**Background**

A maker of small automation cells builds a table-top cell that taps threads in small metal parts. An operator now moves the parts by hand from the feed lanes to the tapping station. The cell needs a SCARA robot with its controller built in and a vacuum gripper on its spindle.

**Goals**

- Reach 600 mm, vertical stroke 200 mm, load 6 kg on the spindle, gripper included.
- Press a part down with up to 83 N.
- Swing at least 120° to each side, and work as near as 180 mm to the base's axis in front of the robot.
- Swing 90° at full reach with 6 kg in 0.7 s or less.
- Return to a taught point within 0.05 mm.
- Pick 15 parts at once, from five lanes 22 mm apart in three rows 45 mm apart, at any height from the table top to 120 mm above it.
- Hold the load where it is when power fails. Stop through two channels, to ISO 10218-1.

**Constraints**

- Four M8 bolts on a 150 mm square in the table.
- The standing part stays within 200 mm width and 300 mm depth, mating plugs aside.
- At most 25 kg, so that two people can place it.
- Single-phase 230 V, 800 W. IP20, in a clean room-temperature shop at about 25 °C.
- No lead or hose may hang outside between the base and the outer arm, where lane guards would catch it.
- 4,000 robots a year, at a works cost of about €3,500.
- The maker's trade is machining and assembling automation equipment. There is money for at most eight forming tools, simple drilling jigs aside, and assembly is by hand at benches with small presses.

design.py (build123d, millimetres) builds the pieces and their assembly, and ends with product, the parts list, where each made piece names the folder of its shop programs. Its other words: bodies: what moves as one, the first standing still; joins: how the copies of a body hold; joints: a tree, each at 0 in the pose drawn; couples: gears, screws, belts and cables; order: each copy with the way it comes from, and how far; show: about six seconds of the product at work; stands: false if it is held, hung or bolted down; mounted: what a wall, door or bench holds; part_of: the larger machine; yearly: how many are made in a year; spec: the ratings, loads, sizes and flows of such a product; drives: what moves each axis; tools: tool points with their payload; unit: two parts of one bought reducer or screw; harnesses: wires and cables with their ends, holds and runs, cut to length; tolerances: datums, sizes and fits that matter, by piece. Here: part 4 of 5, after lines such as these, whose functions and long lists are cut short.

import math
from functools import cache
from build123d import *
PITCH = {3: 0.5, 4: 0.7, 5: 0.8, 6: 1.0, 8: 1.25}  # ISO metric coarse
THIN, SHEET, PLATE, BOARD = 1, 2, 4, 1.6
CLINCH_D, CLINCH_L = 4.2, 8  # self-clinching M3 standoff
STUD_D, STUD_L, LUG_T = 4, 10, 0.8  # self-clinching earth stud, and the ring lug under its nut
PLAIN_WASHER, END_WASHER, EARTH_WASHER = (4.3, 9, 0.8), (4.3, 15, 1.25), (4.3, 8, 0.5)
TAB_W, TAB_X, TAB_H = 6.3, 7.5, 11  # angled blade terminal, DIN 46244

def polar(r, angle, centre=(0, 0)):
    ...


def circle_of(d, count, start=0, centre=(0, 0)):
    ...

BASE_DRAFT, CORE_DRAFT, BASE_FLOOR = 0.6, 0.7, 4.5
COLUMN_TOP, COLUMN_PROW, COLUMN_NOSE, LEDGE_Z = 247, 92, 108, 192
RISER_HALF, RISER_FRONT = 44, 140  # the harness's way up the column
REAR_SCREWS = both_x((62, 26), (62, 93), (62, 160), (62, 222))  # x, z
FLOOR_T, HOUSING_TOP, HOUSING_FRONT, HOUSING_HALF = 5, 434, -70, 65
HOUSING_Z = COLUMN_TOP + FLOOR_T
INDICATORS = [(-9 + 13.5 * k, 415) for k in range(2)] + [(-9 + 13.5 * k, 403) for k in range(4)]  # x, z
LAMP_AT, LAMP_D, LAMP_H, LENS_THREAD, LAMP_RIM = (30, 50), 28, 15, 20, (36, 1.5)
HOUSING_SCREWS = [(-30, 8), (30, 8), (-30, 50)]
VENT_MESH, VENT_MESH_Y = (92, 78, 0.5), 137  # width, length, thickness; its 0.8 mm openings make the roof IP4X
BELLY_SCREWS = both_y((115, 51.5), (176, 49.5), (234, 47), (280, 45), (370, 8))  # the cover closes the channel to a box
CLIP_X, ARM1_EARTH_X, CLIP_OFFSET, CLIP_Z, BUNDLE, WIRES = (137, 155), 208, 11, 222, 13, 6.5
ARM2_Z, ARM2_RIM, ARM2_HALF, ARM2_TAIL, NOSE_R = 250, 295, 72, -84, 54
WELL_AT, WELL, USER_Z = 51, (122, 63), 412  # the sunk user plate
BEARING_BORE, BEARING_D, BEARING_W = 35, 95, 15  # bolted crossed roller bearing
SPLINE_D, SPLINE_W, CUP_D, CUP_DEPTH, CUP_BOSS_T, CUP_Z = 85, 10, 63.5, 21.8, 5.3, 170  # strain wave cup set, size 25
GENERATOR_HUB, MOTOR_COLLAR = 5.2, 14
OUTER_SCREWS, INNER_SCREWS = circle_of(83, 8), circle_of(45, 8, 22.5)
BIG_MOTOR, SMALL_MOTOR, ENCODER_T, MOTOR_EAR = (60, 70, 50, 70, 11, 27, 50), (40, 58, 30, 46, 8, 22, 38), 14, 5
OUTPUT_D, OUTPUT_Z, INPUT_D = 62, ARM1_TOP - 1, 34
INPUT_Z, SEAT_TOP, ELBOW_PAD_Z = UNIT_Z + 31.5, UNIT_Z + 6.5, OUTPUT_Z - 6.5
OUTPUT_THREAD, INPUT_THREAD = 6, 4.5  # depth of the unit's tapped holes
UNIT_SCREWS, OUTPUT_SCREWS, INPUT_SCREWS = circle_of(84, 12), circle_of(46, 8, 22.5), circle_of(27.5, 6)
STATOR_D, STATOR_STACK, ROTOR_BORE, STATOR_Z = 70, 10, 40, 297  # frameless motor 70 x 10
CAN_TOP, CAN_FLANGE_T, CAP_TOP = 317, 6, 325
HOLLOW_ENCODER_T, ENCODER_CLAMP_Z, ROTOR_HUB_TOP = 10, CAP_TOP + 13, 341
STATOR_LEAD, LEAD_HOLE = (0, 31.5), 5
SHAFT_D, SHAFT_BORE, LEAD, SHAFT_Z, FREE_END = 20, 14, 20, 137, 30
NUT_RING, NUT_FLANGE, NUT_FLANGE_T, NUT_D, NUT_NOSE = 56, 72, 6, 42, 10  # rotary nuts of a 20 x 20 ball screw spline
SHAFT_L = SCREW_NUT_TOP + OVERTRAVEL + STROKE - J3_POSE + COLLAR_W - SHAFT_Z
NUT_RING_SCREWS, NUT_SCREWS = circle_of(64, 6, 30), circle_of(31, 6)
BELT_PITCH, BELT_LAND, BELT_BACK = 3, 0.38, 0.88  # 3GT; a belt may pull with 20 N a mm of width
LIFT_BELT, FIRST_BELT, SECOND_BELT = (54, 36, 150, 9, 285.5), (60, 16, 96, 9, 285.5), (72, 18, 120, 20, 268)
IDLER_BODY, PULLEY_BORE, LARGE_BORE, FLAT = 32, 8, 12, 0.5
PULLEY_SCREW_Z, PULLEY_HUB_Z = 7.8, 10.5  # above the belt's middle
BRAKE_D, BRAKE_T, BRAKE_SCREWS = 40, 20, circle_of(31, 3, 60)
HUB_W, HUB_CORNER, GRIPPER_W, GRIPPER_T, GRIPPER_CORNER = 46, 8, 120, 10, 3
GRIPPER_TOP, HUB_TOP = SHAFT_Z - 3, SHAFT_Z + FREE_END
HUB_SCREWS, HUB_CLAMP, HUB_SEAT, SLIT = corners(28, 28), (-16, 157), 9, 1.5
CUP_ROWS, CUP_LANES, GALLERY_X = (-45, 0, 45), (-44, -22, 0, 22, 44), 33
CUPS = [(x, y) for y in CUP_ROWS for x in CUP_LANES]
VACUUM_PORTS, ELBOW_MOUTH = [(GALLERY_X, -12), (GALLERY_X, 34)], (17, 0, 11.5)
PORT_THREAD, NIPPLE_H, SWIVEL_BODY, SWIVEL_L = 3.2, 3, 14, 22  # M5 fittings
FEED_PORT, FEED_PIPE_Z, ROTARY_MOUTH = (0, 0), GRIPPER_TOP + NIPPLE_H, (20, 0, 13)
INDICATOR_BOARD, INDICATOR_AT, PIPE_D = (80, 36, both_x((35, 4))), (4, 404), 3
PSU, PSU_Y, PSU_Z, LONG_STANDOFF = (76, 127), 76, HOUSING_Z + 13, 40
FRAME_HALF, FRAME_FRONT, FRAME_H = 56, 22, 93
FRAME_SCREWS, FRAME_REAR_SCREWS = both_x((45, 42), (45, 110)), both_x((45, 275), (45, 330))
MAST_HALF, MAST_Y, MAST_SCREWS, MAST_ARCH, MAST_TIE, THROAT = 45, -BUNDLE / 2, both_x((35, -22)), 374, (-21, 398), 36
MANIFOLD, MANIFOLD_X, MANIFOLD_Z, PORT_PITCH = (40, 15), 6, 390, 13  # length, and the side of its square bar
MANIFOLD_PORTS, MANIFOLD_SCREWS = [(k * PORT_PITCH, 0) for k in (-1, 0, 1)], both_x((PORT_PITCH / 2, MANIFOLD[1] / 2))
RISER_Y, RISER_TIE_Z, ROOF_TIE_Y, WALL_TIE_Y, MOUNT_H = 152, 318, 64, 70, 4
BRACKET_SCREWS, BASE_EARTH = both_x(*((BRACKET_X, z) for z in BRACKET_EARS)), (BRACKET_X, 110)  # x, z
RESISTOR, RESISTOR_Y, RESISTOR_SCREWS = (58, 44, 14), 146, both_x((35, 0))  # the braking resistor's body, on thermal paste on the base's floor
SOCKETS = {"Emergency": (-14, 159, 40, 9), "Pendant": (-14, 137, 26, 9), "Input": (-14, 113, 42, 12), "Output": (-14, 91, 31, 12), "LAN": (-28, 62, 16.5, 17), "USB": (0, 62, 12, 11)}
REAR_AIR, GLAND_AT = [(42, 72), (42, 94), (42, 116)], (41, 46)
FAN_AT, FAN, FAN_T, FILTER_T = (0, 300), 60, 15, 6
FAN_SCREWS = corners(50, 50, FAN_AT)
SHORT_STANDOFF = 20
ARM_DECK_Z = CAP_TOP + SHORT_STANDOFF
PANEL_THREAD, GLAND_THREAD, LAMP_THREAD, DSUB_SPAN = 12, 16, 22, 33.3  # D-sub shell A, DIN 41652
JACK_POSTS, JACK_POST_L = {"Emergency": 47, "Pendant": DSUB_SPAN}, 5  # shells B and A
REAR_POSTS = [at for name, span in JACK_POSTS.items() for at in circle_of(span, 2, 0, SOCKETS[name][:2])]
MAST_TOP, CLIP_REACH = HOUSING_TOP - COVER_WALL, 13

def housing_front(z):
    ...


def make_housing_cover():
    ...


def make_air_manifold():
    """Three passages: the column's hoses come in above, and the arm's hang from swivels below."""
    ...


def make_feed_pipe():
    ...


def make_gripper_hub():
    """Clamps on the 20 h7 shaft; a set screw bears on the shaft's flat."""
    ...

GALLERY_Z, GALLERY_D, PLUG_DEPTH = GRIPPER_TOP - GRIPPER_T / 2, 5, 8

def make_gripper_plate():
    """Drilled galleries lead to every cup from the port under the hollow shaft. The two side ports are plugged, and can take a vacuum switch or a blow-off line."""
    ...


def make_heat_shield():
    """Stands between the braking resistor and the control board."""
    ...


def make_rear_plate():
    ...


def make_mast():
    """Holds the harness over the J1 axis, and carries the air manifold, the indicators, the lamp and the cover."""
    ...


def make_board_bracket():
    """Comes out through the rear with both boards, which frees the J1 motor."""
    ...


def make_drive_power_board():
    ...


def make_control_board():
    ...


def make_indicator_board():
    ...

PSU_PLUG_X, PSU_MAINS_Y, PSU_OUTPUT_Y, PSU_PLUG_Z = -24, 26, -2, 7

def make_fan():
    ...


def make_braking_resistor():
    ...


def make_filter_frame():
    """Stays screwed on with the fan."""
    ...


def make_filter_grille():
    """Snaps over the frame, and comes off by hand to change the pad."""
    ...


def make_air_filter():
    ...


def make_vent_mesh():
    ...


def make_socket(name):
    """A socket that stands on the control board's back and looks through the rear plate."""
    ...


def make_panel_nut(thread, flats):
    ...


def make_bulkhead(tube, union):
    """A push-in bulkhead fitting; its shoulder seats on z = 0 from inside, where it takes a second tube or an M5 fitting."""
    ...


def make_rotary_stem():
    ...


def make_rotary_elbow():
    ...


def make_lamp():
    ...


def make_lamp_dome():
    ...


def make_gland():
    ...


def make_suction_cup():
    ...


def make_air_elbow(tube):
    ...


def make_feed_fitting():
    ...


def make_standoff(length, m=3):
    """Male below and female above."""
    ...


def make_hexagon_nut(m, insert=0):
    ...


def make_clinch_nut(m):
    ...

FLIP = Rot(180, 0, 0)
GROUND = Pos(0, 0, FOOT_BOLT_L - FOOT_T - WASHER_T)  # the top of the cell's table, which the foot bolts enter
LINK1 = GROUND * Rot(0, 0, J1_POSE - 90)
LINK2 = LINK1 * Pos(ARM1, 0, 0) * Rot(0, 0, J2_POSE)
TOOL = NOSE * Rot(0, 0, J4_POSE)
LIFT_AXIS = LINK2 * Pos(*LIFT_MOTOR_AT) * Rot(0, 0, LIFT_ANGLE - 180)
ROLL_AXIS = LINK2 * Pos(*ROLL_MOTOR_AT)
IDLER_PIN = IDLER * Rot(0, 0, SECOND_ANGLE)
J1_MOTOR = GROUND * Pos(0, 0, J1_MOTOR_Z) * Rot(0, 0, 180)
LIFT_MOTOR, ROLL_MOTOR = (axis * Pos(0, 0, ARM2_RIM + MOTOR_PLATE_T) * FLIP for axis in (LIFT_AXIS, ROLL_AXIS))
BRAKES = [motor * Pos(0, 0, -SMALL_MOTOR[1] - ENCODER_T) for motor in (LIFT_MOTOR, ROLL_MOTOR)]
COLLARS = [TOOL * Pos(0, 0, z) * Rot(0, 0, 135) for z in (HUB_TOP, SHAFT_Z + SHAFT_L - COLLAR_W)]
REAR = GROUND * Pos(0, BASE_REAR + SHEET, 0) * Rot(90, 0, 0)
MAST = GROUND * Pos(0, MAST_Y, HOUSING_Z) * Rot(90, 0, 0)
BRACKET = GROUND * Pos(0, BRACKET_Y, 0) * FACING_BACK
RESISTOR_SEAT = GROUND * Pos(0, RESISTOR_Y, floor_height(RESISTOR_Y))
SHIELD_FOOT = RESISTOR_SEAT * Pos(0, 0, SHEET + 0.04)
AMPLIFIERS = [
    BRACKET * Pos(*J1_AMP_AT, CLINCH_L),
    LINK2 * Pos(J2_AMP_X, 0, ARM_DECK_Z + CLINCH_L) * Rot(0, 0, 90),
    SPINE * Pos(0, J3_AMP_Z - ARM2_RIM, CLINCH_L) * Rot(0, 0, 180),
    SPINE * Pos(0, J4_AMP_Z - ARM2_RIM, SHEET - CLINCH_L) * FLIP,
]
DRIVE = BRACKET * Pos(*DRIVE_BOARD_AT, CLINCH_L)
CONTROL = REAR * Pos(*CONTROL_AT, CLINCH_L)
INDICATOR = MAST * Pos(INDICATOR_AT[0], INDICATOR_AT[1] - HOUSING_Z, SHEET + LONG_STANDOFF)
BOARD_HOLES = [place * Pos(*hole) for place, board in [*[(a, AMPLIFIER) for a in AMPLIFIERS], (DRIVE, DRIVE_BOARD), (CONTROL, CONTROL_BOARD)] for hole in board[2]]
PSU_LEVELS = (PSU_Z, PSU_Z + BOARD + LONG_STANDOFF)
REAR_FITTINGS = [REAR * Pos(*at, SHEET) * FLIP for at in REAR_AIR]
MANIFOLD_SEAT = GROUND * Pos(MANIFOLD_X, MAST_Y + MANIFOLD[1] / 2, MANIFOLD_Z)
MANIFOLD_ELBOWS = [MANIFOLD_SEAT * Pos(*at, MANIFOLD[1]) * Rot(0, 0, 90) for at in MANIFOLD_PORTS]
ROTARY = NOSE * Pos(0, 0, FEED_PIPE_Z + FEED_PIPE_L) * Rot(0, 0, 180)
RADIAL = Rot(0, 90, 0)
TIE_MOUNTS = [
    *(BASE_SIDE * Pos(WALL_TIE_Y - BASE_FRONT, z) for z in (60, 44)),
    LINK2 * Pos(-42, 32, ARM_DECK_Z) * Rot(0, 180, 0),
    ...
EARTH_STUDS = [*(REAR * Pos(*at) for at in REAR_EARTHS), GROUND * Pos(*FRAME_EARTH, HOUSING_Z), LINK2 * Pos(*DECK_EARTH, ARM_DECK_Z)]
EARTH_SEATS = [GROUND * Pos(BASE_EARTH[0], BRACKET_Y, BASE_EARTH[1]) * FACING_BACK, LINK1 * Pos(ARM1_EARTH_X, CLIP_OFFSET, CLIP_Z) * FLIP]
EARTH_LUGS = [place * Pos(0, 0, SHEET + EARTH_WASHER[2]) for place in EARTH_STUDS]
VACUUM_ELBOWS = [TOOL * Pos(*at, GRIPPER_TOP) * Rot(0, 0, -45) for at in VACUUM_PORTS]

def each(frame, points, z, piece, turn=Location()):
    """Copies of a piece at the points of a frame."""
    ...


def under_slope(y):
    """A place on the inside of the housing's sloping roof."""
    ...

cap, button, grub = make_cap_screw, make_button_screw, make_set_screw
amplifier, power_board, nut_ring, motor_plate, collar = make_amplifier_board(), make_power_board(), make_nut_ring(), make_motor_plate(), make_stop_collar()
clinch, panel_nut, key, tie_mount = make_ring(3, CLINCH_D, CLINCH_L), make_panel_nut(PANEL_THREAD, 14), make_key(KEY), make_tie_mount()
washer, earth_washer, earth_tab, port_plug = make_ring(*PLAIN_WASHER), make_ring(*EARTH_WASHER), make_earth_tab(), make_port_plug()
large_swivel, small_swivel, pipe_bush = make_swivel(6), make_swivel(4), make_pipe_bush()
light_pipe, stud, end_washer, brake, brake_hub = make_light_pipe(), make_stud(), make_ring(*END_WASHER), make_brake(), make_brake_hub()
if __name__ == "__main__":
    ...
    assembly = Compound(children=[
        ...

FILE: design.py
        *each(INDICATOR, INDICATOR_BOARD[2], -LONG_STANDOFF - SHEET, make_clinch_nut(3), FLIP),  # Small clinch nut
        *each(REAR, FRAME_REAR_SCREWS, 2 * SHEET, make_clinch_nut(4)),  # Clinch nut
        *each(GROUND, HOUSING_SCREWS, MAST_TOP - SHEET, make_clinch_nut(4), FLIP),  # Clinch nut
        MAST * make_mast(),  # Mast-1
        *each(GROUND, MAST_SCREWS, HOUSING_Z + SHEET, button(4, 6)),  # Mast screw
        MANIFOLD_SEAT * make_air_manifold(),  # Air manifold-1
        *each(MAST * Pos(MANIFOLD_X, MANIFOLD_Z - HOUSING_Z), MANIFOLD_SCREWS, SHEET, cap(3, 10)),  # Manifold screw
        *[place * make_air_elbow(6) for place in MANIFOLD_ELBOWS[:2]],  # Large air elbow
        MANIFOLD_ELBOWS[2] * make_air_elbow(4),  # Small air elbow-1
        *each(INDICATOR, INDICATOR_BOARD[2], -LONG_STANDOFF, make_standoff(LONG_STANDOFF)),  # Standoff
        INDICATOR * make_indicator_board(),  # Indicator board-1
        *each(INDICATOR, INDICATOR_BOARD[2], BOARD, button(3, 6)),  # Indicator screw
        GROUND * Pos(*LAMP_AT, MAST_TOP) * make_lamp(),  # Lamp-1
        GROUND * Pos(*LAMP_AT, MAST_TOP + LAMP_H) * make_lamp_dome(),  # Lamp dome-1
        GROUND * Pos(*LAMP_AT, MAST_TOP - SHEET) * FLIP * make_panel_nut(LAMP_THREAD, 27),  # Lamp nut-1
        GROUND * make_housing_cover(),  # Housing cover-1
        under_slope(VENT_MESH_Y) * make_vent_mesh(),  # Vent mesh-1
        *[GROUND * Pos(x, housing_front(z), z) * Rot(90, 0, 0) * light_pipe for x, z in INDICATORS],  # Light pipe
        *each(GROUND, HOUSING_SCREWS, HOUSING_TOP, button(4, 8)),  # Housing cover screw

        BRACKET * make_board_bracket(),  # Board bracket-1
        *each(BRACKET, BRACKET_SCREWS, SHEET, button(4, 8)),  # Board bracket screw
        RESISTOR_SEAT * Rot(-CORE_DRAFT, 0, 0) * make_braking_resistor(),  # Braking resistor-1
        *each(SHIELD_FOOT, RESISTOR_SCREWS, 0, make_standoff(SHORT_STANDOFF, 4)),  # Resistor standoff
        SHIELD_FOOT * Pos(0, 0, SHORT_STANDOFF) * make_heat_shield(),  # Heat shield-1
        *each(SHIELD_FOOT, RESISTOR_SCREWS, SHORT_STANDOFF + THIN, button(4, 6)),  # Resistor screw
        *[place * amplifier for place in AMPLIFIERS],  # Amplifier board
        DRIVE * make_drive_power_board(),  # Drive power board-1
        CONTROL * make_control_board(),  # Control board-1
        *[place * Pos(0, 0, -CLINCH_L) * clinch for place in BOARD_HOLES],  # Clinch standoff
        *[place * Pos(0, 0, BOARD) * button(3, 6) for place in BOARD_HOLES],  # Board screw
        *[place * tie_mount for place in TIE_MOUNTS],  # Tie mount
        REAR * make_rear_plate(),  # Rear plate-1
        *each(REAR, REAR_SCREWS + FRAME_REAR_SCREWS, 0, button(4, 8), FLIP),  # Rear plate screw
        REAR * Pos(*SOCKETS["Emergency"][:2], CLINCH_L) * make_socket("Emergency"),  # Emergency socket-1
        REAR * Pos(*SOCKETS["Pendant"][:2], CLINCH_L) * make_socket("Pendant"),  # Pendant socket-1
        REAR * Pos(*SOCKETS["Input"][:2], CLINCH_L) * make_socket("Input"),  # Input socket-1
        REAR * Pos(*SOCKETS["Output"][:2], CLINCH_L) * make_socket("Output"),  # Output socket-1
        REAR * Pos(*SOCKETS["LAN"][:2], CLINCH_L) * make_socket("LAN"),  # LAN socket-1
        REAR * Pos(*SOCKETS["USB"][:2], CLINCH_L) * make_socket("USB"),  # USB socket-1
        *each(REAR, REAR_POSTS, 0, make_standoff(JACK_POST_L), FLIP),  # Jack post
        *[place * make_bulkhead(6, True) for place in REAR_FITTINGS[:2]],  # Large air union
        REAR_FITTINGS[2] * make_bulkhead(4, True),  # Small air union-1
        *each(REAR, REAR_AIR, 0, panel_nut, FLIP),  # Panel nut
        REAR * Pos(*GLAND_AT) * make_gland(),  # Cable gland-1
        REAR * Pos(*GLAND_AT, SHEET) * make_panel_nut(GLAND_THREAD, 20),  # Gland nut-1
        *[place * stud for place in EARTH_STUDS],  # Earth stud
        *[place * Pos(0, 0, SHEET) * earth_washer for place in EARTH_STUDS],  # Earth washer
        *[place * earth_washer for place in EARTH_SEATS],  # Earth washer
        *[place * earth_tab for place in EARTH_LUGS[1:4]],  # Earth tab
        *[place * Pos(0, 0, LUG_T) * make_hexagon_nut(4, 1.8) for place in EARTH_LUGS],  # Earth nut
        *[place * Pos(0, 0, EARTH_WASHER[2] + LUG_T) * button(4, 8) for place in EARTH_SEATS],  # Earth screw
        REAR * Pos(*FAN_AT, SHEET) * make_fan(),  # Fan-1
        REAR * Pos(*FAN_AT) * make_air_filter(),  # Air filter-1
        REAR * Pos(*FAN_AT) * make_filter_frame(),  # Filter frame-1
        REAR * Pos(*FAN_AT) * make_filter_grille(),  # Filter grille-1
        *each(REAR, FAN_SCREWS, -FILTER_T, button(4, 30), FLIP),  # Fan screw
        *each(REAR, FAN_SCREWS, SHEET + FAN_T, make_hexagon_nut(4)),  # Fan nut

        TOOL * make_gripper_hub(),  # Gripper hub-1
        TOOL * Pos(HUB_CLAMP[0], HUB_SEAT, HUB_CLAMP[1]) * Rot(-90, 0, 0) * cap(5, 25),  # Gripper clamp screw-1
        TOOL * Pos(0, SHAFT_D / 2 - 1 + 12, SHAFT_Z + FREE_END / 2) * Rot(-90, 0, 0) * grub(5, 12),  # Gripper set screw-1
        TOOL * make_gripper_plate(),  # Gripper plate-1
        *each(TOOL, HUB_SCREWS, GRIPPER_TOP - GRIPPER_T, cap(4, 16), FLIP),  # Gripper plate screw
        *each(TOOL, CUPS, GRIPPER_TOP - GRIPPER_T, make_suction_cup()),  # Suction cup
        *[place * make_air_elbow(6) for place in VACUUM_ELBOWS],  # Vacuum elbow
        *[place * Pos(ELBOW_MOUTH) * RADIAL * port_plug for place in VACUUM_ELBOWS],  # Port plug
        TOOL * Pos(*FEED_PORT, GRIPPER_TOP) * make_feed_fitting(),  # Feed fitting-1
        TOOL * Pos(*FEED_PORT, FEED_PIPE_Z) * make_feed_pipe(),  # Feed pipe-1
        *[TOOL * mouth * pipe_bush for mouth in (Pos(0, 0, SHAFT_Z) * FLIP, Pos(0, 0, SHAFT_Z + SHAFT_L))],  # Pipe bush
        ROTARY * make_rotary_stem(),  # Rotary stem-1
        ROTARY * make_rotary_elbow(),  # Rotary elbow-1
        *[TOOL * Pos(s * GRIPPER_W / 2, y, GALLERY_Z) * Rot(0, s * 90, 0) * grub(6, 6) for s in (-1, 1) for y in CUP_ROWS],  # Gallery plug
        *[TOOL * Pos(GALLERY_X, s * GRIPPER_W / 2, GALLERY_Z) * Rot(-s * 90, 0, 0) * grub(6, 6) for s in (-1, 1)],  # Gallery plug
    ])


# ================================================================ The product
X, Y, Z, DOWN = [1, 0, 0], [0, 1, 0], [0, 0, 1], [0, 0, -1]


def spot(frame, x=0, y=0, z=0):
    return [round(v, 3) for v in (frame * Pos(x, y, z)).position]


def way(frame, x, y, z):
    return [round(v, 5) for v in (frame * Pos(x, y, z)).position - frame.position]


def copies(name, last, first=1):
    return [f"{name}-{k}" for k in range(first, last + 1)]


def ones(*names):
    return [f"{name}-1" for name in names]


def made(material, finish, *names):
    return {name: {"folder": name.lower().replace(" ", "_"), "material": material, "finish": finish} for name in names}


def bought(name, material, finish, grams, threads=(), **more):
    return {"bought": name, "material": material, "finish": finish, "grams": grams, **({"threads": list(threads)} if threads else {}), **more}


def thread(d, z0, z1, points=((0, 0),), male=False, pitch=None):
    return [{"male": male, "d": d, "pitch": pitch or PITCH[d], "from": [x, y, z0], "to": [x, y, z1]} for x, y in points]


def cross_thread(d, r0, r1, z, angle=0):
    return [{"male": False, "d": d, "pitch": PITCH[d], "from": [*polar(r1, angle), z], "to": [*polar(r0, angle), z]}]


def standoff(length, m=3):
    return bought(f"hexagon standoff M{m} x {length}, stud 6", "brass", "nickel", round(m * m * length / 45), thread(m, 0, -6, male=True) + thread(m, length, max(1.5, length - 10)))


def motor_pulley(belt, flanges, grams):
    name = f"timing pulley 3GT, {belt[1]} teeth, {belt[3]} mm belt, {flanges}, bore {PULLEY_BORE}"
    return bought(name, "aluminium", "aluminium", grams, cross_thread(3, PULLEY_BORE / 2, PULLEY_BORE / 2 + 4, PULLEY_SCREW_Z))


def idler_pulley(teeth, width, hole, material, grams):
    return bought(f"timing pulley 3GT, {teeth} teeth, {width} mm belt, one flange, bore {hole} with keyway", material, material, grams)


def belt(sizes):
    length = sizes[2] * BELT_PITCH
    return bought(f"timing belt 3GT, 3 mm, {sizes[3]} wide, endless, {length} long, {sizes[2]} teeth", "rubber", "black rubber", round(length * sizes[3] / 450), flexible=True)


def bulkhead(kind, tube, *threads):
    return bought(f"push-in bulkhead {kind} for {tube} mm tube, M12 x 1, 10 bar", "brass", "nickel", 18, [*thread(PANEL_THREAD, 0, 11, male=True, pitch=1), *threads])


def air_fitting(name, grams, *threads):
    return bought(name, "brass", "nickel", grams, [*thread(5, 0, -PORT_THREAD, male=True), *threads])


def board_locks(name):
    return thread(3, SHEET - CLINCH_L, -0.5, circle_of(JACK_POSTS[name], 2))


def put(what, side=Z, travel=30, **more):
    return {"put": [what] if isinstance(what, str) else what, "from": side, "travel": travel, **more}


def group(name, first, *steps):
    return {"group": name, "steps": [{"put": [first] if isinstance(first, str) else first}, *steps]}


PAINT, PLASTIC = "#dcdce0 paint", "#dcdce0 plastic"
CUP_SET = "strain wave reducer, size 25 cup set with keyed 11 mm hub, 80 to 1, 63 N m"
HOLLOW_UNIT = "strain wave reducer, hollow unit 20 with output spigot, 50 to 1, 25 N m, bore 21"
ROLLERS = "bolted crossed roller bearing 35 x 95 x 15, static 22.3 kN"
SCREW_SPLINE = f"ball screw spline 20 x 20, hollow, {SHAFT_L} long, with two rotary nuts in their bearings"
MOTOR_300 = "AC servo motor 60 frame, 48 V 300 W, 0.95 N m, shaft seal, batteryless absolute encoder"
MOTOR_200 = "frameless torque motor 70 x 10, bore 40, 48 V 200 W, 0.64 N m"
MOTOR_100 = "AC servo motor 40 frame, 48 V 100 W, 0.32 N m, batteryless absolute encoder, tail shaft"
BRAKE_UNIT, ENCODER = "spring-applied brake 0.4 N m, 48 V 6 W, square hub", "hollow self-powered multi-turn absolute encoder, bore 40, 18 bit"
ROTARY_UNIT = "rotary push-in elbow M5 for 6 mm tube, ball bearing, 500 rpm, vacuum to 10 bar"
BRAKE_THREADS = thread(3, -SMALL_MOTOR[1] - ENCODER_T, -SMALL_MOTOR[1] - ENCODER_T + 7, BRAKE_SCREWS)
# Cap screws are class 12.9, at 2 N m for M3, 5 N m for M4 and 15 N m for M6 on the reducers. Every screw in a drive or an arm takes threadlocker.
# Anaerobic sealant goes on the gallery plugs and stop hole plugs, in both ends of the feed pipe and on both faces of the shoulder bearing's inner ring.
SCREWS = {
    "ISO4762 M3x8": ["Rotor hub screw", "Encoder screw"],
    "ISO4762 M3x10": ["Power board screw", "Manifold screw"],
    "ISO4762 M3x12": ["Motor flange screw"],
    "ISO4762 M3x14": ["Elbow reducer screw", "Motor cap screw"],
    "ISO4762 M3x25": ["Brake screw"],
    "ISO4762 M4x10": ["Output hub screw", "Cable clip screw", "Ball nut screw", "Flange screw", "Amplifier bracket screw", "Arm 2 cover screw"],
    "ISO4762 M4x12": ["Shoulder motor screw", "Elbow motor screw", "Spline nut screw", "Nut plate screw", "Collar screw", "Lift pulley screw", "Roll pulley screw"],
    "ISO4762 M4x14": ["Tension screw"],
    "ISO4762 M4x16": ["Arm root screw", "Arm tip screw", "Gripper plate screw"],
    "ISO4762 M4x20": ["Bearing screw", "Circular spline screw"],
    "ISO4762 M5x10": ["Gear housing screw"],
    "ISO4762 M5x12": ["Column screw"],
    "ISO4762 M5x25": ["Gripper clamp screw"],
    "ISO4762 M6x16": ["Flexspline screw"],
    "ISO10642 M8x25": ["Shoulder stop screw"],
    "ISO7380 M3x6": ["Root cap screw", "Cable cover screw", "Power cover screw", "Indicator screw", "Board screw"],
    "ISO7380 M3x8": ["Deck screw", "User plate screw", "Nose cover screw"],
    "ISO7380 M4x6": ["Housing frame screw", "Mast screw", "Resistor screw"],
    "ISO7380 M4x8": ["Board bracket screw", "Rear plate screw", "Housing cover screw", "Earth screw", "End screw"],
    "ISO7380 M4x30": ["Fan screw"],
    "ISO4026 M3x4": ["Pulley set screw", "Encoder set screw"],
    "ISO4026 M4x6": ["Generator set screw"],
    "ISO4026 M5x12": ["Gripper set screw"],
    "ISO4026 M6x6": ["Gallery plug"],
    "ISO4026 M8x6": ["Stop hole plug"],
    "ISO7089 M4": ["Arm root washer", "Tension washer"],  # 300 HV
    "ISO4032 M3": ["Jack post nut"],
    "ISO4032 M4": ["Fan nut"],
    "ISO10511 M4": ["Earth nut"],
    "CLINCH M3": ["Small clinch nut"],
    "CLINCH M4": ["Clinch nut"],
    "STUD M4x10": ["Earth stud"],
}
PIECES = {
    **made("aluminium A380", PAINT, "Base", "Arm 1", "Arm 2 frame", "Housing floor"),
    **made("PC-ABS V0", PLASTIC, "Housing cover", "Arm 2 cover", "Nose cover"),
    **made("aluminium 6061-T6", "aluminium", "Gear housing", "Motor flange", "Elbow motor housing", "Elbow motor cap", "Idler housing", "Lift pulley", "Roll pulley", "Gripper hub", "Gripper plate"),
    **made("aluminium 6061-T6", "aluminium", "Motor plate", "Air manifold", "Feed pipe"),
    **made("aluminium 7075-T6", "aluminium", "Rotor hub"),
    **made("steel C45", "blackened steel", "Output hub", "Clamp ring", "Idler shaft", "Tube flange"),
    **made("wear steel 450 HB", "blackened steel", "Stop shoe"),
    **made("PVC", "grey plastic", "Turret sleeve"),
    **made("steel C45", "nickel", "Stop collar"),
    **made("stainless steel 304", "stainless steel", "Guide tube", "Root cap"),
    **made("mild steel S235", "zinc steel", "Idler plate", "Nut plate", "Stop dog"),
    **made("steel DC01", "zinc steel", "Housing frame", "Power board cover", "Mast", "Board bracket", "Arm deck", "Amplifier bracket", "User plate", "Rear plate", "Heat shield"),
    **made("steel DC01", PAINT, "Cable cover"),
    **made("FR4", "green", "Amplifier board", "Drive power board", "Control board", "Indicator board"),
    **{name: {"bought": size} for size, names in SCREWS.items() for name in names},
    "Shoulder bearing outer ring": bought(ROLLERS, "bearing steel", "bright steel", 370),
    "Shoulder bearing inner ring": bought(ROLLERS, "bearing steel", "bright steel", 250, thread(4, 0, BEARING_W, INNER_SCREWS)),
    "Circular spline": bought(CUP_SET, "ductile iron", "grey steel", 210),
    "Flexspline": bought(CUP_SET, "alloy steel", "bright steel", 84),
    "Wave generator": bought(CUP_SET, "bearing steel", "bright steel", 126, [cross_thread(4, 5.5, 12.5, -SPLINE_W - GENERATOR_HUB / 2, angle)[0] for angle in (0, -90)]),
    "End washer": bought("wide washer 4.3 x 15 x 1.25", "steel", "zinc steel", 1.6),
    "Foot washer": bought("small washer ISO 7092 M8", "steel", "zinc steel", 1.5),
    "Foot bolt": {"bought": "ISO4762 M8x25", "finish": "zinc steel", "hosted": True},
    "Elbow stop screw": {"bought": "ISO4762 M8x16", "finish": "zinc steel"},
    "Drive dowel": bought("hardened dowel pin 6 m6 x 16, steel, ISO 8734", "hardened steel, 60 HRC", "ground steel", 3.55),
    "Key": bought("parallel key DIN 6885 A 4 x 4 x 12", "steel", "bright steel", 1.4),
    "Small key": bought("parallel key DIN 6885 A 2 x 2 x 16", "steel", "bright steel", 0.5),
    "Earth washer": bought("serrated lock washer DIN 6798 A 4.3", "spring steel", "zinc steel", 0.15),
    "Earth tab": bought("angled blade terminal 6.3 x 0.8 with M4 eye", "brass", "tin", 1),
    "Lip seal": bought("shaft seal 55 x 68 x 8", "rubber NBR", "black rubber", 16),
    "O-ring": {"bought": "ORING 82x2", "material": "rubber NBR"},
    "Motor O-ring": {"bought": "ORING 54x1.5", "material": "rubber NBR"},
    "Shoulder motor": bought(MOTOR_300, "aluminium", "black paint", 850),
    "Shoulder rotor": bought(MOTOR_300, "steel", "bright steel", 300, thread(4, BIG_MOTOR[5], BIG_MOTOR[5] - 8)),
    "Elbow reducer": bought(HOLLOW_UNIT, "alloy steel", "grey steel", 938),
    "Elbow reducer output": bought(HOLLOW_UNIT, "bearing steel", "bright steel", 276, thread(4, OUTPUT_Z, OUTPUT_Z + OUTPUT_THREAD, OUTPUT_SCREWS)),
    "Elbow reducer input": bought(HOLLOW_UNIT, "alloy steel", "bright steel", 120, thread(3, INPUT_Z, INPUT_Z - INPUT_THREAD, INPUT_SCREWS)),
    "Elbow stator": bought(MOTOR_200, "electrical steel", "copper", 210),
    "Elbow rotor": bought(MOTOR_200, "steel", "nickel", 40),
    "Elbow encoder": bought(ENCODER, "PBT", "black plastic", 35),
    "Elbow encoder ring": bought(ENCODER, "steel", "bright steel", 50, cross_thread(3, ROTOR_BORE / 2, ROTOR_BORE / 2 + 4, ENCODER_CLAMP_Z - CAP_TOP)),
    "Tail bearing outer ring": bought("ball bearing 6808, 40 x 52 x 7", "bearing steel", "bright steel", 21),
    "Tail bearing inner ring": bought("ball bearing 6808, 40 x 52 x 7", "bearing steel", "bright steel", 12),
    "Idler bearing outer ring": {"bought": "BEARING 6000"},
    "Idler bearing inner ring": {"bought": "BEARING 6000"},
    "Shaft": bought(SCREW_SPLINE, "hardened steel", "dark steel", 440),
    "Nut bearing ring": bought(SCREW_SPLINE, "bearing steel", "bright steel", 190),
    "Spline nut": bought(SCREW_SPLINE, "bearing steel", "bright steel", 310, thread(4, NUT_NOSE, 0, NUT_SCREWS)),
    "Ball nut": bought(SCREW_SPLINE, "bearing steel", "bright steel", 280, thread(4, NUT_NOSE, 0, NUT_SCREWS)),
    "Lift motor": bought(MOTOR_100, "aluminium", "black paint", 370, BRAKE_THREADS),
    "Lift rotor": bought(MOTOR_100, "steel", "bright steel", 115),
    "Roll motor": bought(MOTOR_100, "aluminium", "black paint", 370, BRAKE_THREADS),
    "Roll rotor": bought(MOTOR_100, "steel", "bright steel", 115),
    "Brake": bought(BRAKE_UNIT, "steel", "zinc steel", 130),
    "Brake hub": bought(BRAKE_UNIT, "steel", "bright steel", 14),
    "Lift motor pulley": motor_pulley(LIFT_BELT, "two flanges", 29),
    "Roll motor pulley": motor_pulley(FIRST_BELT, "one flange", 5),
    "Large idler pulley": idler_pulley(FIRST_BELT[0], FIRST_BELT[3], LARGE_BORE, "aluminium", 74),
    "Small idler pulley": idler_pulley(SECOND_BELT[1], SECOND_BELT[3], PULLEY_BORE, "steel", 24),
    "Lift belt": belt(LIFT_BELT),
    "First roll belt": belt(FIRST_BELT),
    "Second roll belt": belt(SECOND_BELT),
    "Buffer": bought("urethane pad 28 x 18 x 9, 55 Shore D", "TPU", "#c4c4c8 plastic", 5.4),
    "Elbow buffer": bought("urethane pad 28 x 12 x 7, 55 Shore D", "TPU", "#c4c4c8 plastic", 2.8),
    "Tube bush": bought("nylon bell-mouth end bush for 20 mm conduit", "PA6", "white plastic", 1.4),
    "Pipe bush": bought("flanged nylon bush 8 x 14 x 10", "PA6", "black plastic", 1.5),
    "Vent mesh": bought("woven wire mesh 92 x 78, openings 0.8, wire 0.25", "stainless steel", "stainless steel", 5.5),
    "Grommet": bought("rubber grommet 36 x 42 x 1", "rubber", "black rubber", 4),
    "Lead bush": bought("ribbed push-in nylon cable bush 4 x 5 x 10", "PA6", "white plastic", 0.1),
    "Cable clip": bought("nylon P-clip 13", "PA6", "black plastic", 1.5),
    "Tie mount": bought("self-adhesive cable tie mount 13 x 13", "PA6", "white plastic", 0.3),
    "Standoff": standoff(LONG_STANDOFF),
    "Deck standoff": standoff(SHORT_STANDOFF),
    "Front standoff": standoff(ARM_DECK_Z - ARM2_RIM),
    "Resistor standoff": standoff(SHORT_STANDOFF, 4),
    "Jack post": standoff(JACK_POST_L),
    "User standoff": standoff(USER_Z - ARM_DECK_Z - SHEET),
    "Clinch standoff": {"bought": "STANDOFF M3x8"},
    "Power board": bought("open-frame power supply 3 x 5 in, 100-240 V to 48 V, 400 W with forced air, 750 W for 3 s, fused, current sharing", "FR4", "green", 480),
    "Braking resistor": bought("aluminium-cased braking resistor 4.7 ohm, rated 80 W, with 130 C thermostat and leads", "aluminium", "aluminium", 90),
    "Fan": bought("fan 60 x 15, 24 V 2 W", "PBT", "black plastic", 45),
    "Filter frame": bought("fan filter frame 60", "ABS", "black plastic", 10),
    "Filter grille": bought("snap-on fan filter grille 60", "ABS", "black plastic", 4),
    "Air filter": bought("filter pad 56 x 6, open-cell", "foam", "dark grey foam", 0.5),
    "Lamp": bought("LED panel lamp 24 V 0.5 W, 22 mm", "brass", "chrome", 35, thread(LAMP_THREAD, 0, -12, male=True, pitch=1) + thread(LENS_THREAD, LAMP_H, LAMP_H + 4, male=True, pitch=1)),
    "Lamp dome": bought("screw-on dome M20 x 1, orange", "PC", "#d8401c plastic", 4, thread(LENS_THREAD, 0, 5, pitch=1)),
    "Lamp nut": bought("panel nut M22 x 1", "brass", "nickel", 6, thread(LAMP_THREAD, 0, 3, pitch=1)),
    "Panel nut": bought("panel nut M12 x 1", "brass", "nickel", 1.5, thread(PANEL_THREAD, 0, 3, pitch=1)),
    "Light pipe": bought("ribbed press-in light pipe 3 x 10, smoked", "PC", "#303030 plastic", 0.1),

    "Brake release button": bought("panel push button 12 mm, momentary, 48 V 1 A", "brass", "black plastic", 9, thread(PANEL_THREAD, 0, -10, male=True, pitch=1)),
    "Hand socket": bought("D-sub 15 panel socket", "steel", "nickel", 9),
    "Emergency socket": bought("D-sub 25 board socket with threaded board locks", "steel", "nickel", 12, board_locks("Emergency")),
    "Pendant socket": bought("D-sub 15 board socket with threaded board locks", "steel", "nickel", 8, board_locks("Pendant")),
    "Input socket": bought("shrouded header 2 x 12", "PBT", "black plastic", 6),
    "Output socket": bought("shrouded header 2 x 8", "PBT", "black plastic", 4),
    "LAN socket": bought("RJ45 upright socket with magnetics", "steel", "nickel", 5),
    "USB socket": bought("USB-B upright socket", "steel", "nickel", 3),
    "Large air union": bulkhead("union", 6),
    "Small air union": bulkhead("union", 4),
    "Large air port": bulkhead("connector with M5 socket", 6, *thread(5, -PLATE, 1)),
    "Small air port": bulkhead("connector with M5 socket", 4, *thread(5, -PLATE, 1)),
    "Large air elbow": air_fitting("push-in elbow M5 for 6 mm tube", 9),
    "Small air elbow": air_fitting("push-in elbow M5 for 4 mm tube", 8),
    "Large swivel": air_fitting("rotary push-in fitting M5 for 6 mm tube, straight, ball bearing, 500 rpm, vacuum to 10 bar", 12),
    "Small swivel": air_fitting("rotary push-in fitting M5 for 4 mm tube, straight, ball bearing, 500 rpm, vacuum to 10 bar", 10),
    "Cable gland": bought("cable gland M16 x 1.5 for 5 to 10 mm", "PA6", "black plastic", 7, thread(GLAND_THREAD, 0, 8, male=True, pitch=1.5)),
    "Gland nut": bought("lock nut M16 x 1.5", "PA6", "black plastic", 1, thread(GLAND_THREAD, 0, 3, pitch=1.5)),
    "Suction cup": bought("bellows suction cup 14 with M5 stud", "silicone", "#c8c4c8 plastic", 3, thread(5, 0, 3.2, male=True)),
    "Feed fitting": air_fitting("double nipple M5 with gaskets", 1.5, *thread(5, NIPPLE_H, NIPPLE_H + PORT_THREAD, male=True)),
    "Rotary stem": air_fitting(ROTARY_UNIT, 4),
    "Rotary elbow": bought(ROTARY_UNIT, "PBT", "white plastic", 5),
    "Port plug": bought("push-in blanking plug 6 mm", "PP", "black plastic", 0.5),
    "Vacuum elbow": air_fitting("push-in elbow M5 for 6 mm tube", 9),
}

BODIES = {
    "base": ["Base-1"],
    "arm 1": [*ones("Arm 1", "Shoulder bearing inner ring", "Output hub", "Flexspline", "Clamp ring", "Guide tube", "Root cap", "Grommet", "Cable cover", "Elbow reducer output"),
              "Stop dog-1", "Earth screw-2", "Earth washer-8", "Tube flange-1", "Tube bush-1", *copies("Drive dowel", 4), *copies("Arm root washer", 8),
              *copies("Output hub screw", 8), *copies("Flexspline screw", 8), *copies("Arm root screw", 8), *copies("Arm tip screw", 8), *copies("Root cap screw", 4),
              *copies("Cable cover screw", len(BELLY_SCREWS)), *copies("Shoulder stop screw", 2), *copies("Elbow stop screw", 2), *copies("Cable clip", 2), *copies("Cable clip screw", 2)],
    "arm 2": [*ones("Arm 2 frame", "Elbow reducer", "Elbow motor housing", "Elbow stator", "Elbow motor cap", "Lead bush", "Tail bearing outer ring", "Elbow encoder", "Nut plate",
                    "Lift motor", "Front standoff", "Roll motor", "Idler plate", "Idler housing", "Lift belt", "First roll belt", "Second roll belt", "Arm deck", "Amplifier bracket",
                    "User plate", "Small air port", "Brake release button", "Hand socket", "Arm 2 cover", "Nose cover", "Turret sleeve"), "Earth stud-6", "Earth washer-6", "Earth nut-6",
              *copies("Elbow buffer", 2), *copies("Stop shoe", 2), *copies("Tie mount", 4, 3), *copies("Brake", 2), *copies("Motor cap screw", 4), *copies("Jack post nut", 2),
              *copies("Elbow reducer screw", 12), *copies("Elbow motor screw", 4), *copies("Encoder screw", 2), *copies("Deck standoff", 4), *copies("Nut bearing ring", 2),
              *copies("Spline nut screw", 6), *copies("Ball nut screw", 6), *copies("Nut plate screw", 3), *copies("Motor plate", 2), *copies("Tension screw", 6),
              *copies("Tension washer", 6), *copies("Large swivel", 4, 3), "Small swivel-2", "Tie mount-8",
              *copies("Brake screw", 6), *copies("Flange screw", 6), *copies("Idler bearing outer ring", 2), *copies("Deck screw", 2), *copies("Amplifier bracket screw", 2),
              *copies("User standoff", 3), *copies("User plate screw", 3), *copies("Large air port", 2), *copies("Panel nut", 4), *copies("Jack post", 2),
              *copies("Arm 2 cover screw", 4), *copies("Nose cover screw", 3), *copies("Amplifier board", 4, 2), *copies("Clinch standoff", 16, 5), *copies("Board screw", 16, 5)],
    "spline nut": [*ones("Spline nut", "Roll pulley"), *copies("Roll pulley screw", 6)],
    "shaft": [*ones("Shaft", "Gripper hub", "Gripper plate", "Gripper clamp screw", "Gripper set screw", "Feed fitting", "Feed pipe", "Rotary stem"),
              *copies("Pipe bush", 2), *copies("Port plug", 2), *copies("Stop collar", 2), *copies("Collar screw", 2),
              *copies("Gripper plate screw", 4), *copies("Suction cup", len(CUPS)), *copies("Vacuum elbow", 2), *copies("Gallery plug", 8)],
    "rotary elbow": ["Rotary elbow-1"],
    "shoulder rotor": [*ones("Shoulder rotor", "Wave generator", "Key", "End washer", "End screw"), *copies("Generator set screw", 2)],
    "elbow rotor": [*ones("Elbow reducer input", "Rotor hub", "Elbow rotor", "Tail bearing inner ring", "Elbow encoder ring", "Encoder set screw"), *copies("Rotor hub screw", 6)],
    "ball nut": [*ones("Ball nut", "Lift pulley"), *copies("Lift pulley screw", 6)],
    "lift rotor": ones("Lift rotor", "Lift motor pulley", "Brake hub", "Pulley set screw"),
    "roll rotor": [*ones("Roll rotor", "Roll motor pulley"), "Brake hub-2", "Pulley set screw-2"],
    "idler": [*ones("Idler shaft", "Large idler pulley", "Small idler pulley", "Small key"), "Key-2", "End washer-2", "End screw-2", *copies("Idler bearing inner ring", 2)],
}


def hinge(name, on, moves, frame, z, **more):
    return {"name": name, "type": "hinge", "on": on, "moves": moves, "at": spot(frame, z=z), "axis": Z, **more}


def motor_unit(name, plate, axis, *more):
    return group(f"{name} drive", ones(f"{name} motor", f"{name} rotor"),
                 put(f"Motor plate-{plate}", DOWN), put(copies("Flange screw", 2 * plate, 2 * plate - 1), Z, 90),
                 put(f"{name} motor pulley-1", DOWN), put(f"Pulley set screw-{plate}", way(axis, 1, 0, 0), 40),
                 put([f"Brake-{plate}", f"Brake hub-{plate}"]), put(copies("Brake screw", 3 * plate, 3 * plate - 2)), *more)


def tensioned(first):
    return [put(copies(name, first + 1, first), Z, 110) for name in ("Tension washer", "Tension screw")]


def board_on(board, place, first):
    side = way(place, 0, 0, 1)
    return [put(board, side, 70), put(copies("Board screw", first + 3, first), side, 70)]


FRONT, LEFT, RIGHT = [0, -1, 0], way(LINK2, 0, 1, 0), way(LINK2, 0, -1, 0)
ORDER = [
    {"put": ["Base-1"]},
    put(copies("Buffer", 2)),
    put(copies("Stop hole plug", 2)),
    put(copies("Tie mount", 2), Y, 130),
    group("output hub", "Output hub-1", put(copies("Drive dowel", 4))),
    group("output", ones("Shoulder bearing outer ring", "Shoulder bearing inner ring"), put("@output hub", DOWN), put(copies("Output hub screw", 8), DOWN)),
    group("shoulder motor", ones("Shoulder motor", "Shoulder rotor"),
          put("Motor O-ring-1"), put("Motor flange-1", Z, 40), put(copies("Shoulder motor screw", 4), DOWN, 100), put("O-ring-1"), put("Key-1", Y, 60), put("Wave generator-1"),
          put("End washer-1"), put("End screw-1"), put("Generator set screw-1", X, 50), put("Generator set screw-2", FRONT, 50)),
    group("shoulder drive", "Gear housing-1",
          put("Lip seal-1"), put("@output", Z, 40), put(copies("Bearing screw", 8)), put("Flexspline-1", DOWN, 50), put("Clamp ring-1", DOWN, 50), put(copies("Flexspline screw", 8), DOWN, 60),
          put("Circular spline-1", DOWN), put(copies("Circular spline screw", 12), DOWN, 40), put("@shoulder motor", DOWN, 40), put(copies("Motor flange screw", 6), DOWN, 110)),
    put("@shoulder drive", Z, 220),
    put(copies("Gear housing screw", 8)),
    group("boards", "Board bracket-1",
          put(copies("Clinch standoff", 4) + copies("Clinch standoff", 20, 17), way(BRACKET, 0, 0, -1)),
          *board_on("Amplifier board-1", AMPLIFIERS[0], 1), *board_on("Drive power board-1", DRIVE, 17)),
    put("@boards", Y, 130),
    put("Braking resistor-1", way(Rot(-CORE_DRAFT, 0, 0), 0, 1, 0), 55),
    put(copies("Resistor standoff", 2), Z, 250),
    put("Heat shield-1", Y, 55),
    put(copies("Resistor screw", 2), Z, 250),
    put([*copies("Board bracket screw", 4), "Earth washer-7"], Y, 130),
    put("Earth screw-1", Y, 130),
    put(copies("Foot washer", 4)),
    put(copies("Foot bolt", 4), Z, 40),
    put("Arm 1-1", Z, 60),
    put(copies("Arm root washer", 8), Z, 60),
    put(copies("Arm root screw", 8), Z, 60),
    put(copies("Elbow stop screw", 2)),
    group("root cap", "Root cap-1", put("Grommet-1")),
    put("@root cap"),
    put(copies("Root cap screw", 4)),

    group("elbow rotor", "Rotor hub-1", put("Elbow rotor-1", Z, 50)),
    group("elbow stator", "Elbow motor housing-1", put("Elbow stator-1")),
    group("elbow cap", "Elbow motor cap-1", put(ones("Tail bearing outer ring", "Tail bearing inner ring"), DOWN), put("Lead bush-1")),
    group("large idler pulley", "Large idler pulley-1", put("First roll belt-1")),
    group("small idler pulley", "Small idler pulley-1", put("Second roll belt-1")),
    group("idler shaft", "Idler shaft-1", put(ones("Idler bearing outer ring", "Idler bearing inner ring"))),
    group("idler", "Idler housing-1",
          put("@idler shaft", DOWN), put(["Idler bearing outer ring-2", "Idler bearing inner ring-2"]),  # the ram bears on both rings of the upper bearing
          put("End washer-2"), put("End screw-2"), put("Idler plate-1", DOWN, 50), put(copies("Flange screw", 6, 5)),
          put(["Key-2", "Small key-1"], way(IDLER_PIN, 0, 1, 0), 50), put("@large idler pulley", DOWN, 50), put("@small idler pulley", DOWN)),
    group("ball nut", ["Nut bearing ring-2", "Ball nut-1", "Shaft-1"],
          put("Nut plate-1", DOWN, 180), put(copies("Ball nut screw", 6)), put("Lift pulley-1", DOWN, 170), put(copies("Lift pulley screw", 6), DOWN)),
    motor_unit("Lift", 1, LIFT_AXIS, {"put": ["Lift belt-1"], "in_place": "wound"}),  # the loop is hung between the flanges
    motor_unit("Roll", 2, ROLL_AXIS),
    group("amplifier bracket", "Amplifier bracket-1", put(copies("Clinch standoff", 12, 9), RIGHT), put(copies("Clinch standoff", 16, 13), LEFT)),
    group("deck", "Arm deck-1", put([*copies("Clinch standoff", 8, 5), "Earth stud-6"], DOWN), put("Tie mount-3", DOWN), put(["Tie mount-4", "Tie mount-8"])),
    group("arm 2", "Arm 2 frame-1",
          put(ones("Elbow reducer", "Elbow reducer output", "Elbow reducer input"), DOWN, 50), put(copies("Elbow reducer screw", 12), DOWN),
          put(copies("Elbow buffer", 2), DOWN), put(copies("Stop shoe", 2), DOWN),
          put("@elbow rotor"), put(copies("Rotor hub screw", 6), Z, 60), put("@elbow stator", Z, 80), put(copies("Elbow motor screw", 4), Z, 70),
          put("@elbow cap"), put(copies("Motor cap screw", 4)), put(ones("Elbow encoder", "Elbow encoder ring")), put(copies("Encoder screw", 2)),
          put("Encoder set screw-1", way(LINK2, 1, 0, 0)), put([*copies("Deck standoff", 4), "Front standoff-1"]),
          put(ones("Nut bearing ring", "Spline nut"), DOWN), put(copies("Spline nut screw", 6), DOWN, 50), put("Roll pulley-1", Z, 50), put(copies("Roll pulley screw", 6), Z, 50),
          # Each endless belt comes in on a flanged pulley, and its other pulley slides into it end on. The plate is then pulled with a force gauge and screwed down.
          put("@idler", Z, 50), *tensioned(5), put("@Roll drive", Z, 50), *tensioned(3),
          put("@Lift drive", Z, 50), put("@ball nut", Z, 180), put(copies("Nut plate screw", 3)), *tensioned(1),
          put("Stop collar-1", DOWN, 50), put("Collar screw-1", way(COLLARS[0], 0, 1, 0)), put("Stop collar-2"), put("Collar screw-2", way(COLLARS[1], 0, 1, 0)),
          put("@amplifier bracket", Z, 100), put(copies("Amplifier bracket screw", 2), Z, 100),
          *board_on("Amplifier board-3", AMPLIFIERS[2], 9), *board_on("Amplifier board-4", AMPLIFIERS[3], 13)),
    put("@arm 2", Z, 120),
    group("guide tube", "Tube flange-1", put("Guide tube-1")),
    put("@guide tube", DOWN, 150),
    put(copies("Arm tip screw", 8), DOWN, 60),
    put("Tube bush-1"),
    put("@deck"),
    put(copies("Deck screw", 2)),
    *board_on("Amplifier board-2", AMPLIFIERS[1], 5),
    put([*copies("User standoff", 3), "Earth washer-6"]),

    put("Housing floor-1"),
    put(copies("Column screw", 4)),
    group("housing frame", "Housing frame-1", put(copies("Clinch nut", 4), FRONT), put("Small clinch nut-1", X), put("Small clinch nut-2", [-1, 0, 0]), put("Earth stud-5", DOWN), put("Tie mount-6", X)),
    put("@housing frame"),
    put("Earth washer-5", Z, 100),
    put("Earth nut-5", Z, 100),
    put(copies("Housing frame screw", 4), Z, 100),
    put("Power board-1", Z, 100),
    put(copies("Standoff", 4), Z, 100),
    put("Power board-2", Z, 60),
    put(copies("Power board screw", 4), Z, 60),
    group("manifold", "Air manifold-1", put([*copies("Large air elbow", 2), "Small air elbow-1"]), put([*copies("Large swivel", 2), "Small swivel-1"], DOWN)),
    group("mast", "Mast-1",
          put(copies("Clinch nut", 7, 5), DOWN), put(copies("Small clinch nut", 4, 3), Y), put("@manifold", Y, 90), put(copies("Manifold screw", 2), FRONT),
          put("Lamp-1"), put("Lamp dome-1"), put("Lamp nut-1", DOWN), put("Tie mount-5", DOWN),
          put(copies("Standoff", 6, 5), FRONT), put("Indicator board-1", FRONT), put(copies("Indicator screw", 2), FRONT)),
    put("Power board cover-1"),
    put("Power cover screw-1", [-1, 0, 0]),
    put("Power cover screw-2", X),
    put("Tie mount-7"),
    put("@mast", Z, 110),
    put("Earth washer-8", DOWN, 40),
    put(copies("Mast screw", 2)),
    put("Earth nut-6", Z, 80),
    group("user plate", "User plate-1",
          put([*copies("Large air port", 2), "Small air port-1"], DOWN), put(copies("Panel nut", 3)), put([*copies("Large swivel", 4, 3), "Small swivel-2"], DOWN),
          put("Brake release button-1"), put("Panel nut-4", DOWN), put("Hand socket-1"), put(copies("Jack post", 2)), put(copies("Jack post nut", 2), DOWN)),
    put("@user plate"),
    put(copies("User plate screw", 3)),
    put(copies("Cable clip", 2), DOWN, 40),
    put([*copies("Cable clip screw", 2), "Earth screw-2"], DOWN, 40),
    group("control board", "Control board-1", put([f"{name} socket-1" for name in SOCKETS], Y)),
    group("rear plate", "Rear plate-1",
          put(copies("Clinch standoff", 24, 21) + copies("Earth stud", 4), Y), *board_on("@control board", CONTROL, 21), put(copies("Jack post", 6, 3), Y),
          put([*copies("Large air union", 2), "Small air union-1"], FRONT), put(copies("Panel nut", 7, 5), Y), put("Cable gland-1", Y), put("Gland nut-1", FRONT),
          put(copies("Earth washer", 4), FRONT), put(copies("Earth tab", 3), FRONT), put(copies("Earth nut", 4), FRONT),
          put("Fan-1", FRONT), put("Filter frame-1", Y), put(copies("Fan screw", 4), Y), put(copies("Fan nut", 4), FRONT), put("Air filter-1", Y), put("Filter grille-1", Y)),
    put("@rear plate", Y, 50),
    put(copies("Rear plate screw", 12), Y),

    {"put": ["Cable cover-1"], "path": [[0, 0, -1], way(LINK1, 30, 0, 0), [0, 0, -30]]},
    put(copies("Cable cover screw", len(BELLY_SCREWS)), DOWN),
    put("Stop dog-1", DOWN),
    put(copies("Shoulder stop screw", 2), DOWN),
    group("housing cover", "Housing cover-1", put(copies("Light pipe", len(INDICATORS)), FRONT), put("Vent mesh-1", DOWN, 190)),
    put("@housing cover", Z, 220),
    put(copies("Housing cover screw", 3)),
    group("arm 2 cover", "Arm 2 cover-1", put("Turret sleeve-1", DOWN, 100)),
    put("@arm 2 cover", Z, 220),
    put(copies("Arm 2 cover screw", 4), Z, 140),
    put("Nose cover-1", DOWN, 120),
    put(copies("Nose cover screw", 3), DOWN),
    group("gripper", "Gripper plate-1",
          put(copies("Gallery plug", 3), way(TOOL, -1, 0, 0)), put(copies("Gallery plug", 6, 4), way(TOOL, 1, 0, 0)),
          put("Gallery plug-7", way(TOOL, 0, -1, 0)), put("Gallery plug-8", way(TOOL, 0, 1, 0)),
          put(copies("Vacuum elbow", 2)), put(copies("Port plug", 2), way(VACUUM_ELBOWS[0], 1, 0, 0)), put(copies("Suction cup", len(CUPS)), DOWN)),
    put("Pipe bush-1", DOWN),
    put("Pipe bush-2"),
    put("Gripper hub-1", DOWN, 40),
    put(ones("Gripper set screw", "Gripper clamp screw"), way(TOOL, 0, 1, 0), 50),  # the slit closes before the plate bridges it
    put("@gripper", DOWN, 40),
    put(copies("Gripper plate screw", 4), DOWN),
    group("feed pipe", "Feed pipe-1", put("Feed fitting-1", DOWN), put(ones("Rotary stem", "Rotary elbow"))),
    put("@feed pipe", Z, 390),  # screwed in and out from above, by the stem's hexagon
]


# ================================================================ Wiring and air
def socket(board, ref, **more):
    return {"board": board, "ref": ref, **more}


def end(copy, by, frame, at, out, row=None, **more):
    return {"on": copy, "by": by, "at": spot(frame, *at), "out": way(frame, *out), **({"row": way(frame, *row)} if row else {}), **more}


def hold(frame, at, along, **by):
    return {**by, "at": spot(frame, *at), "along": way(frame, *along)}


def on_mount(k, bundle):
    return hold(TIE_MOUNTS[k - 1], (0, 0, MOUNT_H + bundle / 2), X, tie=f"Tie mount-{k}")


def taped(x):
    """At the edge of the housing floor's opening."""
    return hold(GROUND, (x, RISER_FRONT + 6, COLUMN_TOP + FLOOR_T / 2), Z, by="tape", on="Housing floor-1")


def run(frame, *steps, cover=None):
    """Ends and holds by name, the free length after each, and points of the frame that the fitter leads it by."""
    via = [spot(frame, *step) if isinstance(step, tuple) else step for step in steps]
    return {"via": via, "cover": cover} if cover else via


def pin_to_pin(start, stop, wires):
    """wires: (net, size and colour, amps) from pin 1 onward."""
    return [[net, f"{start}.{pin}", f"{stop}.{pin}", size, amps] for pin, (net, size, amps) in enumerate(wires, 1)]


def signals(nets, size, amps):
    colours = ["brown", "orange", "yellow", "green", "blue", "violet", "grey", "white"]
    return [(net, f"{size} {colours[k % len(colours)]}", amps) for k, net in enumerate(nets)]


def bus_wires(amps, net="VM"):
    wires = [(net, 16, "red", amps), ("GND", 16, "black", amps), ("+48V", 24, "orange", 0.5), ("RUN", 24, "yellow", 0.25)]
    return [(name, f"AWG{gauge} PTFE flex {colour}", load) for name, gauge, colour, load in wires]


def lead(name, after, start, stop, wires, frame, *steps, tie=None, cover="twisted"):
    return {"name": name, "after": after, "ends": {"from": start, "to": stop}, "holds": {"tie": tie} if tie else {},
            "runs": [run(frame, "from", *steps, "to", cover=cover)], "wires": pin_to_pin("from", "to", wires)}


def pair(start, stop, screen="GND>SCREEN"):
    cores = [["BUS_A", "1", "1", "white", 0.03], ["BUS_B", "2", "2", "blue", 0.03], [screen, "3", "3", "grey", 0]]
    return {"kind": "2x0.08 screened twisted pair, 120 ohm, torsion robot cable", "d": 2.1, "from": start, "to": stop, "cores": cores}


def data_lead(name, after, start, stop, frame, *steps, tie=None):
    return {**lead(name, after, start, stop, [], frame, *steps, tie=tie, cover=None), "cables": [pair("from", "to")]}


def hoses(start, stop):
    return [{"kind": kind, "d": d, "from": f"{start}{k}", "to": f"{stop}{k}"} for k, (kind, d) in enumerate(HOSES)]


def hose_ends(name, kind, places, at, out, first=1, **more):
    """Two large fittings and a small one."""
    fittings = [*copies(f"Large {kind}", 2 * first, 2 * first - 1), f"Small {kind}-{first}"]
    return {f"{name}{k}": end(copy, "fitting", place, at, out, **more) for k, (copy, place) in enumerate(zip(fittings, places))}


def shoulder_plugs(out, other):
    """Where the arm's harness parts from the column's."""
    return {name: {"by": plug, "at": spot(GROUND, x, *SHOULDER_PLUGS), "out": out, "row": Z, "mates": f"{other}.{name}", **more}
            for name, plug, x, more in (("power", "Mini-Fit 2x3", -21, {"amps": 13}), ("signals", "DF11 2x6", -9, {}), ("bus", "JST SM 3", -34, {}))}


def amp(axis, ref, **more):
    return socket(f"Amplifier board-{axis}", ref, **more)


def phases(gauge, amps):
    return [(net, f"AWG{gauge} PTFE {colour}", amps) for net, colour in zip("UVW", ("red", "white", "black"))]


def servo_outlet(copy, frame, sizes, encoder=False):
    z = -sizes[1] + (-ENCODER_T / 2 if encoder else 8)
    return end(copy, "lead", frame, (sizes[0] / 2 + 2, 0, z), X, Z)


def on_stud(k, out):
    return end(f"Earth stud-{k}", "ring M4", EARTH_LUGS[k - 1], (0, 0, 0), out, Z)


def on_tab(k):
    return end(f"Earth tab-{k}", "spade 6.3", EARTH_LUGS[k], (TAB_X, 0, TAB_H), Z, Y)


def on_casting(k, out):
    return end(f"Earth washer-{k + len(EARTH_STUDS)}", "ring M4", EARTH_SEATS[k - 1], (0, 0, EARTH_WASHER[2]), out, Z)


def power_plugs(name, plug, y):
    return {f"{name}{k}": end(f"Power board-{k}", plug, GROUND, (PSU_PLUG_X, PSU_Y + y, z + PSU_PLUG_Z), BACK, Y, after=fixing)
            for k, (z, fixing) in enumerate(zip(PSU_LEVELS, ones("Standoff", "Power board screw")), 1)}


def hand_plug(out, mates):
    """Small enough to pass the guide tube."""
    return {"by": "DF11 2x6", "at": spot(LINK2, *HAND_PLUG), "out": way(LINK2, *out), "row": way(LINK2, *Y), "body": "arm 2", "mates": mates}


def brake_outlet(k):
    return end(f"Brake-{k}", "lead", BRAKES[k - 1], (BRAKE_D / 2, 0, -BRAKE_T / 2), X, Z)


BACK = [-1, 0, 0]
BRAKE_WIRES, EARTH_WIRE = [("BRAKE_FEED", "AWG24 yellow", 0.12), ("BRAKE", "AWG24 yellow", 0.12)], [("PE", "1 mm2 green-yellow", 0)]
ENCODER_WIRES = [("+12V", "AWG26 red", 0.06), ("GND", "AWG26 black", 0.06), ("ENC_A", "AWG26 white", 0.02), ("ENC_B", "AWG26 blue", 0.02)]
HAND_WIRES = [("+24V_HAND", "AWG26 PTFE flex red", 0.5), ("GND", "AWG26 PTFE flex black", 0.5),
              *signals([*(f"IN{k}" for k in range(19, 25)), *(f"OUT{k}" for k in range(13, 17))], "AWG28 PTFE flex", 0.1)]
HOSES = [("PU hose 6x4 blue", 6), ("PU hose 6x4 white", 6), ("PU hose 4x2.5 blue", 4)]
IN_BASE, IN_ARM, IN_HOUSING = "Earth washer-7", "Earth washer-6", "Mast screw-1"
HAND_PLUG, SHOULDER_PLUGS, ARM_EARTH = (58, -4, 374), (72, 410), "AWG18 PTFE flex green-yellow"
LANE_Y, LANE_Z, RISER_X = CLIP_OFFSET - CLIP_REACH, CLIP_Z - BUNDLE / 2 - 1.2, FRAME_HALF - SHEET

# Rails
#   mains    100-240 V, 9 A at 100 V: cord, fuse F1 (T10 A) on the drive power board, both power boards
#   earth    the cord's core on a stud of its own in the rear plate; from there leads to base, housing frame, arm 1 and arm 2, each on a serrated washer
#   +48V_IN  48 V, 16 A, and 31 A for 3 s: the two power boards, sharing the current; the controller plans its moves within that
#   VM       48 V, 15 A: from +48V_IN through two pairs of MOSFETs in series, then F3 (T12 A) to J1's bridge and F4 (T12 A) to the other three
#   +48V     48 V, 2 A behind F2: amplifiers' logic and the 24 V converter
#   RUN      +48V through the stop relays K1 and K2: feeds the J3 and J4 brakes, lets the bridges switch, and holds the dynamic brakes off
#   +24V     24 V, 2 A behind F5, from U1 of the drive power board: control board, fan, lamp, indicators; stop chain, user and hand each behind 0.5 A
#   +12V     12 V, 0.5 A on each amplifier: gate drivers and encoder; +3V3 on each amplifier and on the control board
# Loads
#   J1 to J4 motors (6, 4.5, 2.5, 2.5 A) and encoders: J3 and J4 of amplifier boards 1 to 4, by their own leads
#   amplifier 1 by "J1 bus"; amplifier 2 by "Column" and "Arm"; amplifiers 4 and 3 on from there by "J4 bus" and "J3 bus"
#   their RS-485 line, a screened pair with 120 ohms at each end: J12 of the control board, "J1 data", "Column", "Arm", "J4 data", "J3 data"
#   J3 and J4 brakes (0.12 A each to lift, 0.06 A to hold): Q7 and J5 of amplifiers 3 and 4; J3's release button: J6 of amplifier 3
#   braking resistor (11 A in pulses): Q1 and J8 of the drive power board, which switch it in when VM passes 52 V; its thermostat drops K1 and K2
#   stop buttons, guard door and enabling switch: two channels through the emergency and pendant sockets, by "Link" to K1 and K2;
#     when these drop, VM and RUN go, each amplifier brakes its motor through a resistor, and only the start button brings them back
#   fan: J11 of the control board; lamp and indicators: its J9, by "Column"; hand socket: its J8, by "Column", "Arm" and "Hand"
#   suction cups: the cell's vacuum valve, by the first hose of "Column" and "Arm", by "Vacuum", and down the feed pipe
# Every lead to the rear plate has a plug there, and slack for the plate to stand on the table 90 mm behind the base.
HARNESSES = [
    lead("J1 motor", IN_BASE, servo_outlet("Shoulder motor-1", J1_MOTOR, BIG_MOTOR), amp(1, "J3"), phases(18, 6),
         GROUND, 85, (-53, 20, 59), "tie", 85, (-46, 95, 62), (-22, 102, 66), tie=on_mount(1, 3.6)),
    lead("J1 encoder", IN_BASE, servo_outlet("Shoulder motor-1", J1_MOTOR, BIG_MOTOR, True), amp(1, "J4"), ENCODER_WIRES,
         GROUND, 85, (-53, 20, 44), "tie", 105, (-44, 92, 40), (-10, 98, 46), tie=on_mount(2, 2.4)),
    lead("J1 bus", IN_BASE, socket("Drive power board-1", "J5"), amp(1, "J1"), bus_wires(6.5, "VM_J1>VM"), GROUND, 132, (25, 114, 103), (-18, 116, 62)),
    data_lead("J1 data", IN_HOUSING, socket("Control board-1", "J12"), amp(1, "J7"), GROUND, 195, (-30, 128, 100), (0, 135, 55), (-38, 122, 48)),
    lead("Braking", IN_BASE, end("Braking resistor-1", "lead", RESISTOR_SEAT, (-RESISTOR[0] / 2, -9, 8), BACK, Y), socket("Drive power board-1", "J8"),
         [("VM", "AWG18 PTFE red", 3.6), ("DUMP", "AWG18 PTFE white", 3.6), ("RETURN", "AWG24 PTFE grey", 0.03), ("GND", "AWG24 PTFE black", 0.03)],
         GROUND, 180, (-50, 126, 20), (-44, 112, 36), (-10, 120, 70), (10, 108, 120)),
    lead("Base earth", IN_BASE, on_tab(2), on_casting(1, Y), EARTH_WIRE, GROUND, 190, (50, 126, 150), (52, 128, 100), (54, 108, 104), (55, 100, 150), (55, 72, 146), cover=None),
    lead("Housing earth", "Earth washer-5", on_tab(3), on_stud(5, Y), EARTH_WIRE, GROUND, 145, (-9, 131, 226), (-6, 148, 218), (0, 158, 244), (20, 160, 262), (46, 156, 262), cover=None),
    lead("J2 motor", IN_ARM, end("Elbow stator-1", "lead", LINK2, (*STATOR_LEAD, STATOR_Z + STATOR_STACK + 5), Z, X, pitch=1.4), amp(2, "J3", fitted_in_place=True), phases(20, 4.5),
         LINK2, 63, (0, 32, 328), (-12, 33, 338), "tie", 105, (-64, 24, 340), (-73, 12, 355), (-70, 9, 382), tie=on_mount(3, 3.6), cover="sleeve"),
    lead("J2 encoder", IN_ARM, end("Elbow encoder-1", "lead", LINK2, (0, -28, CAP_TOP + HOLLOW_ENCODER_T / 2), FRONT, X), amp(2, "J4"), ENCODER_WIRES,
         LINK2, 130, (-8, -48, 342), (-25, -42, 368), (-52, -18, 382)),
    lead("J3 motor", IN_ARM, servo_outlet("Lift motor-1", LIFT_MOTOR, SMALL_MOTOR), amp(3, "J3"), phases(22, 2.5), LINK2, 80, (165, 32, 345), (188, 42, 332)),
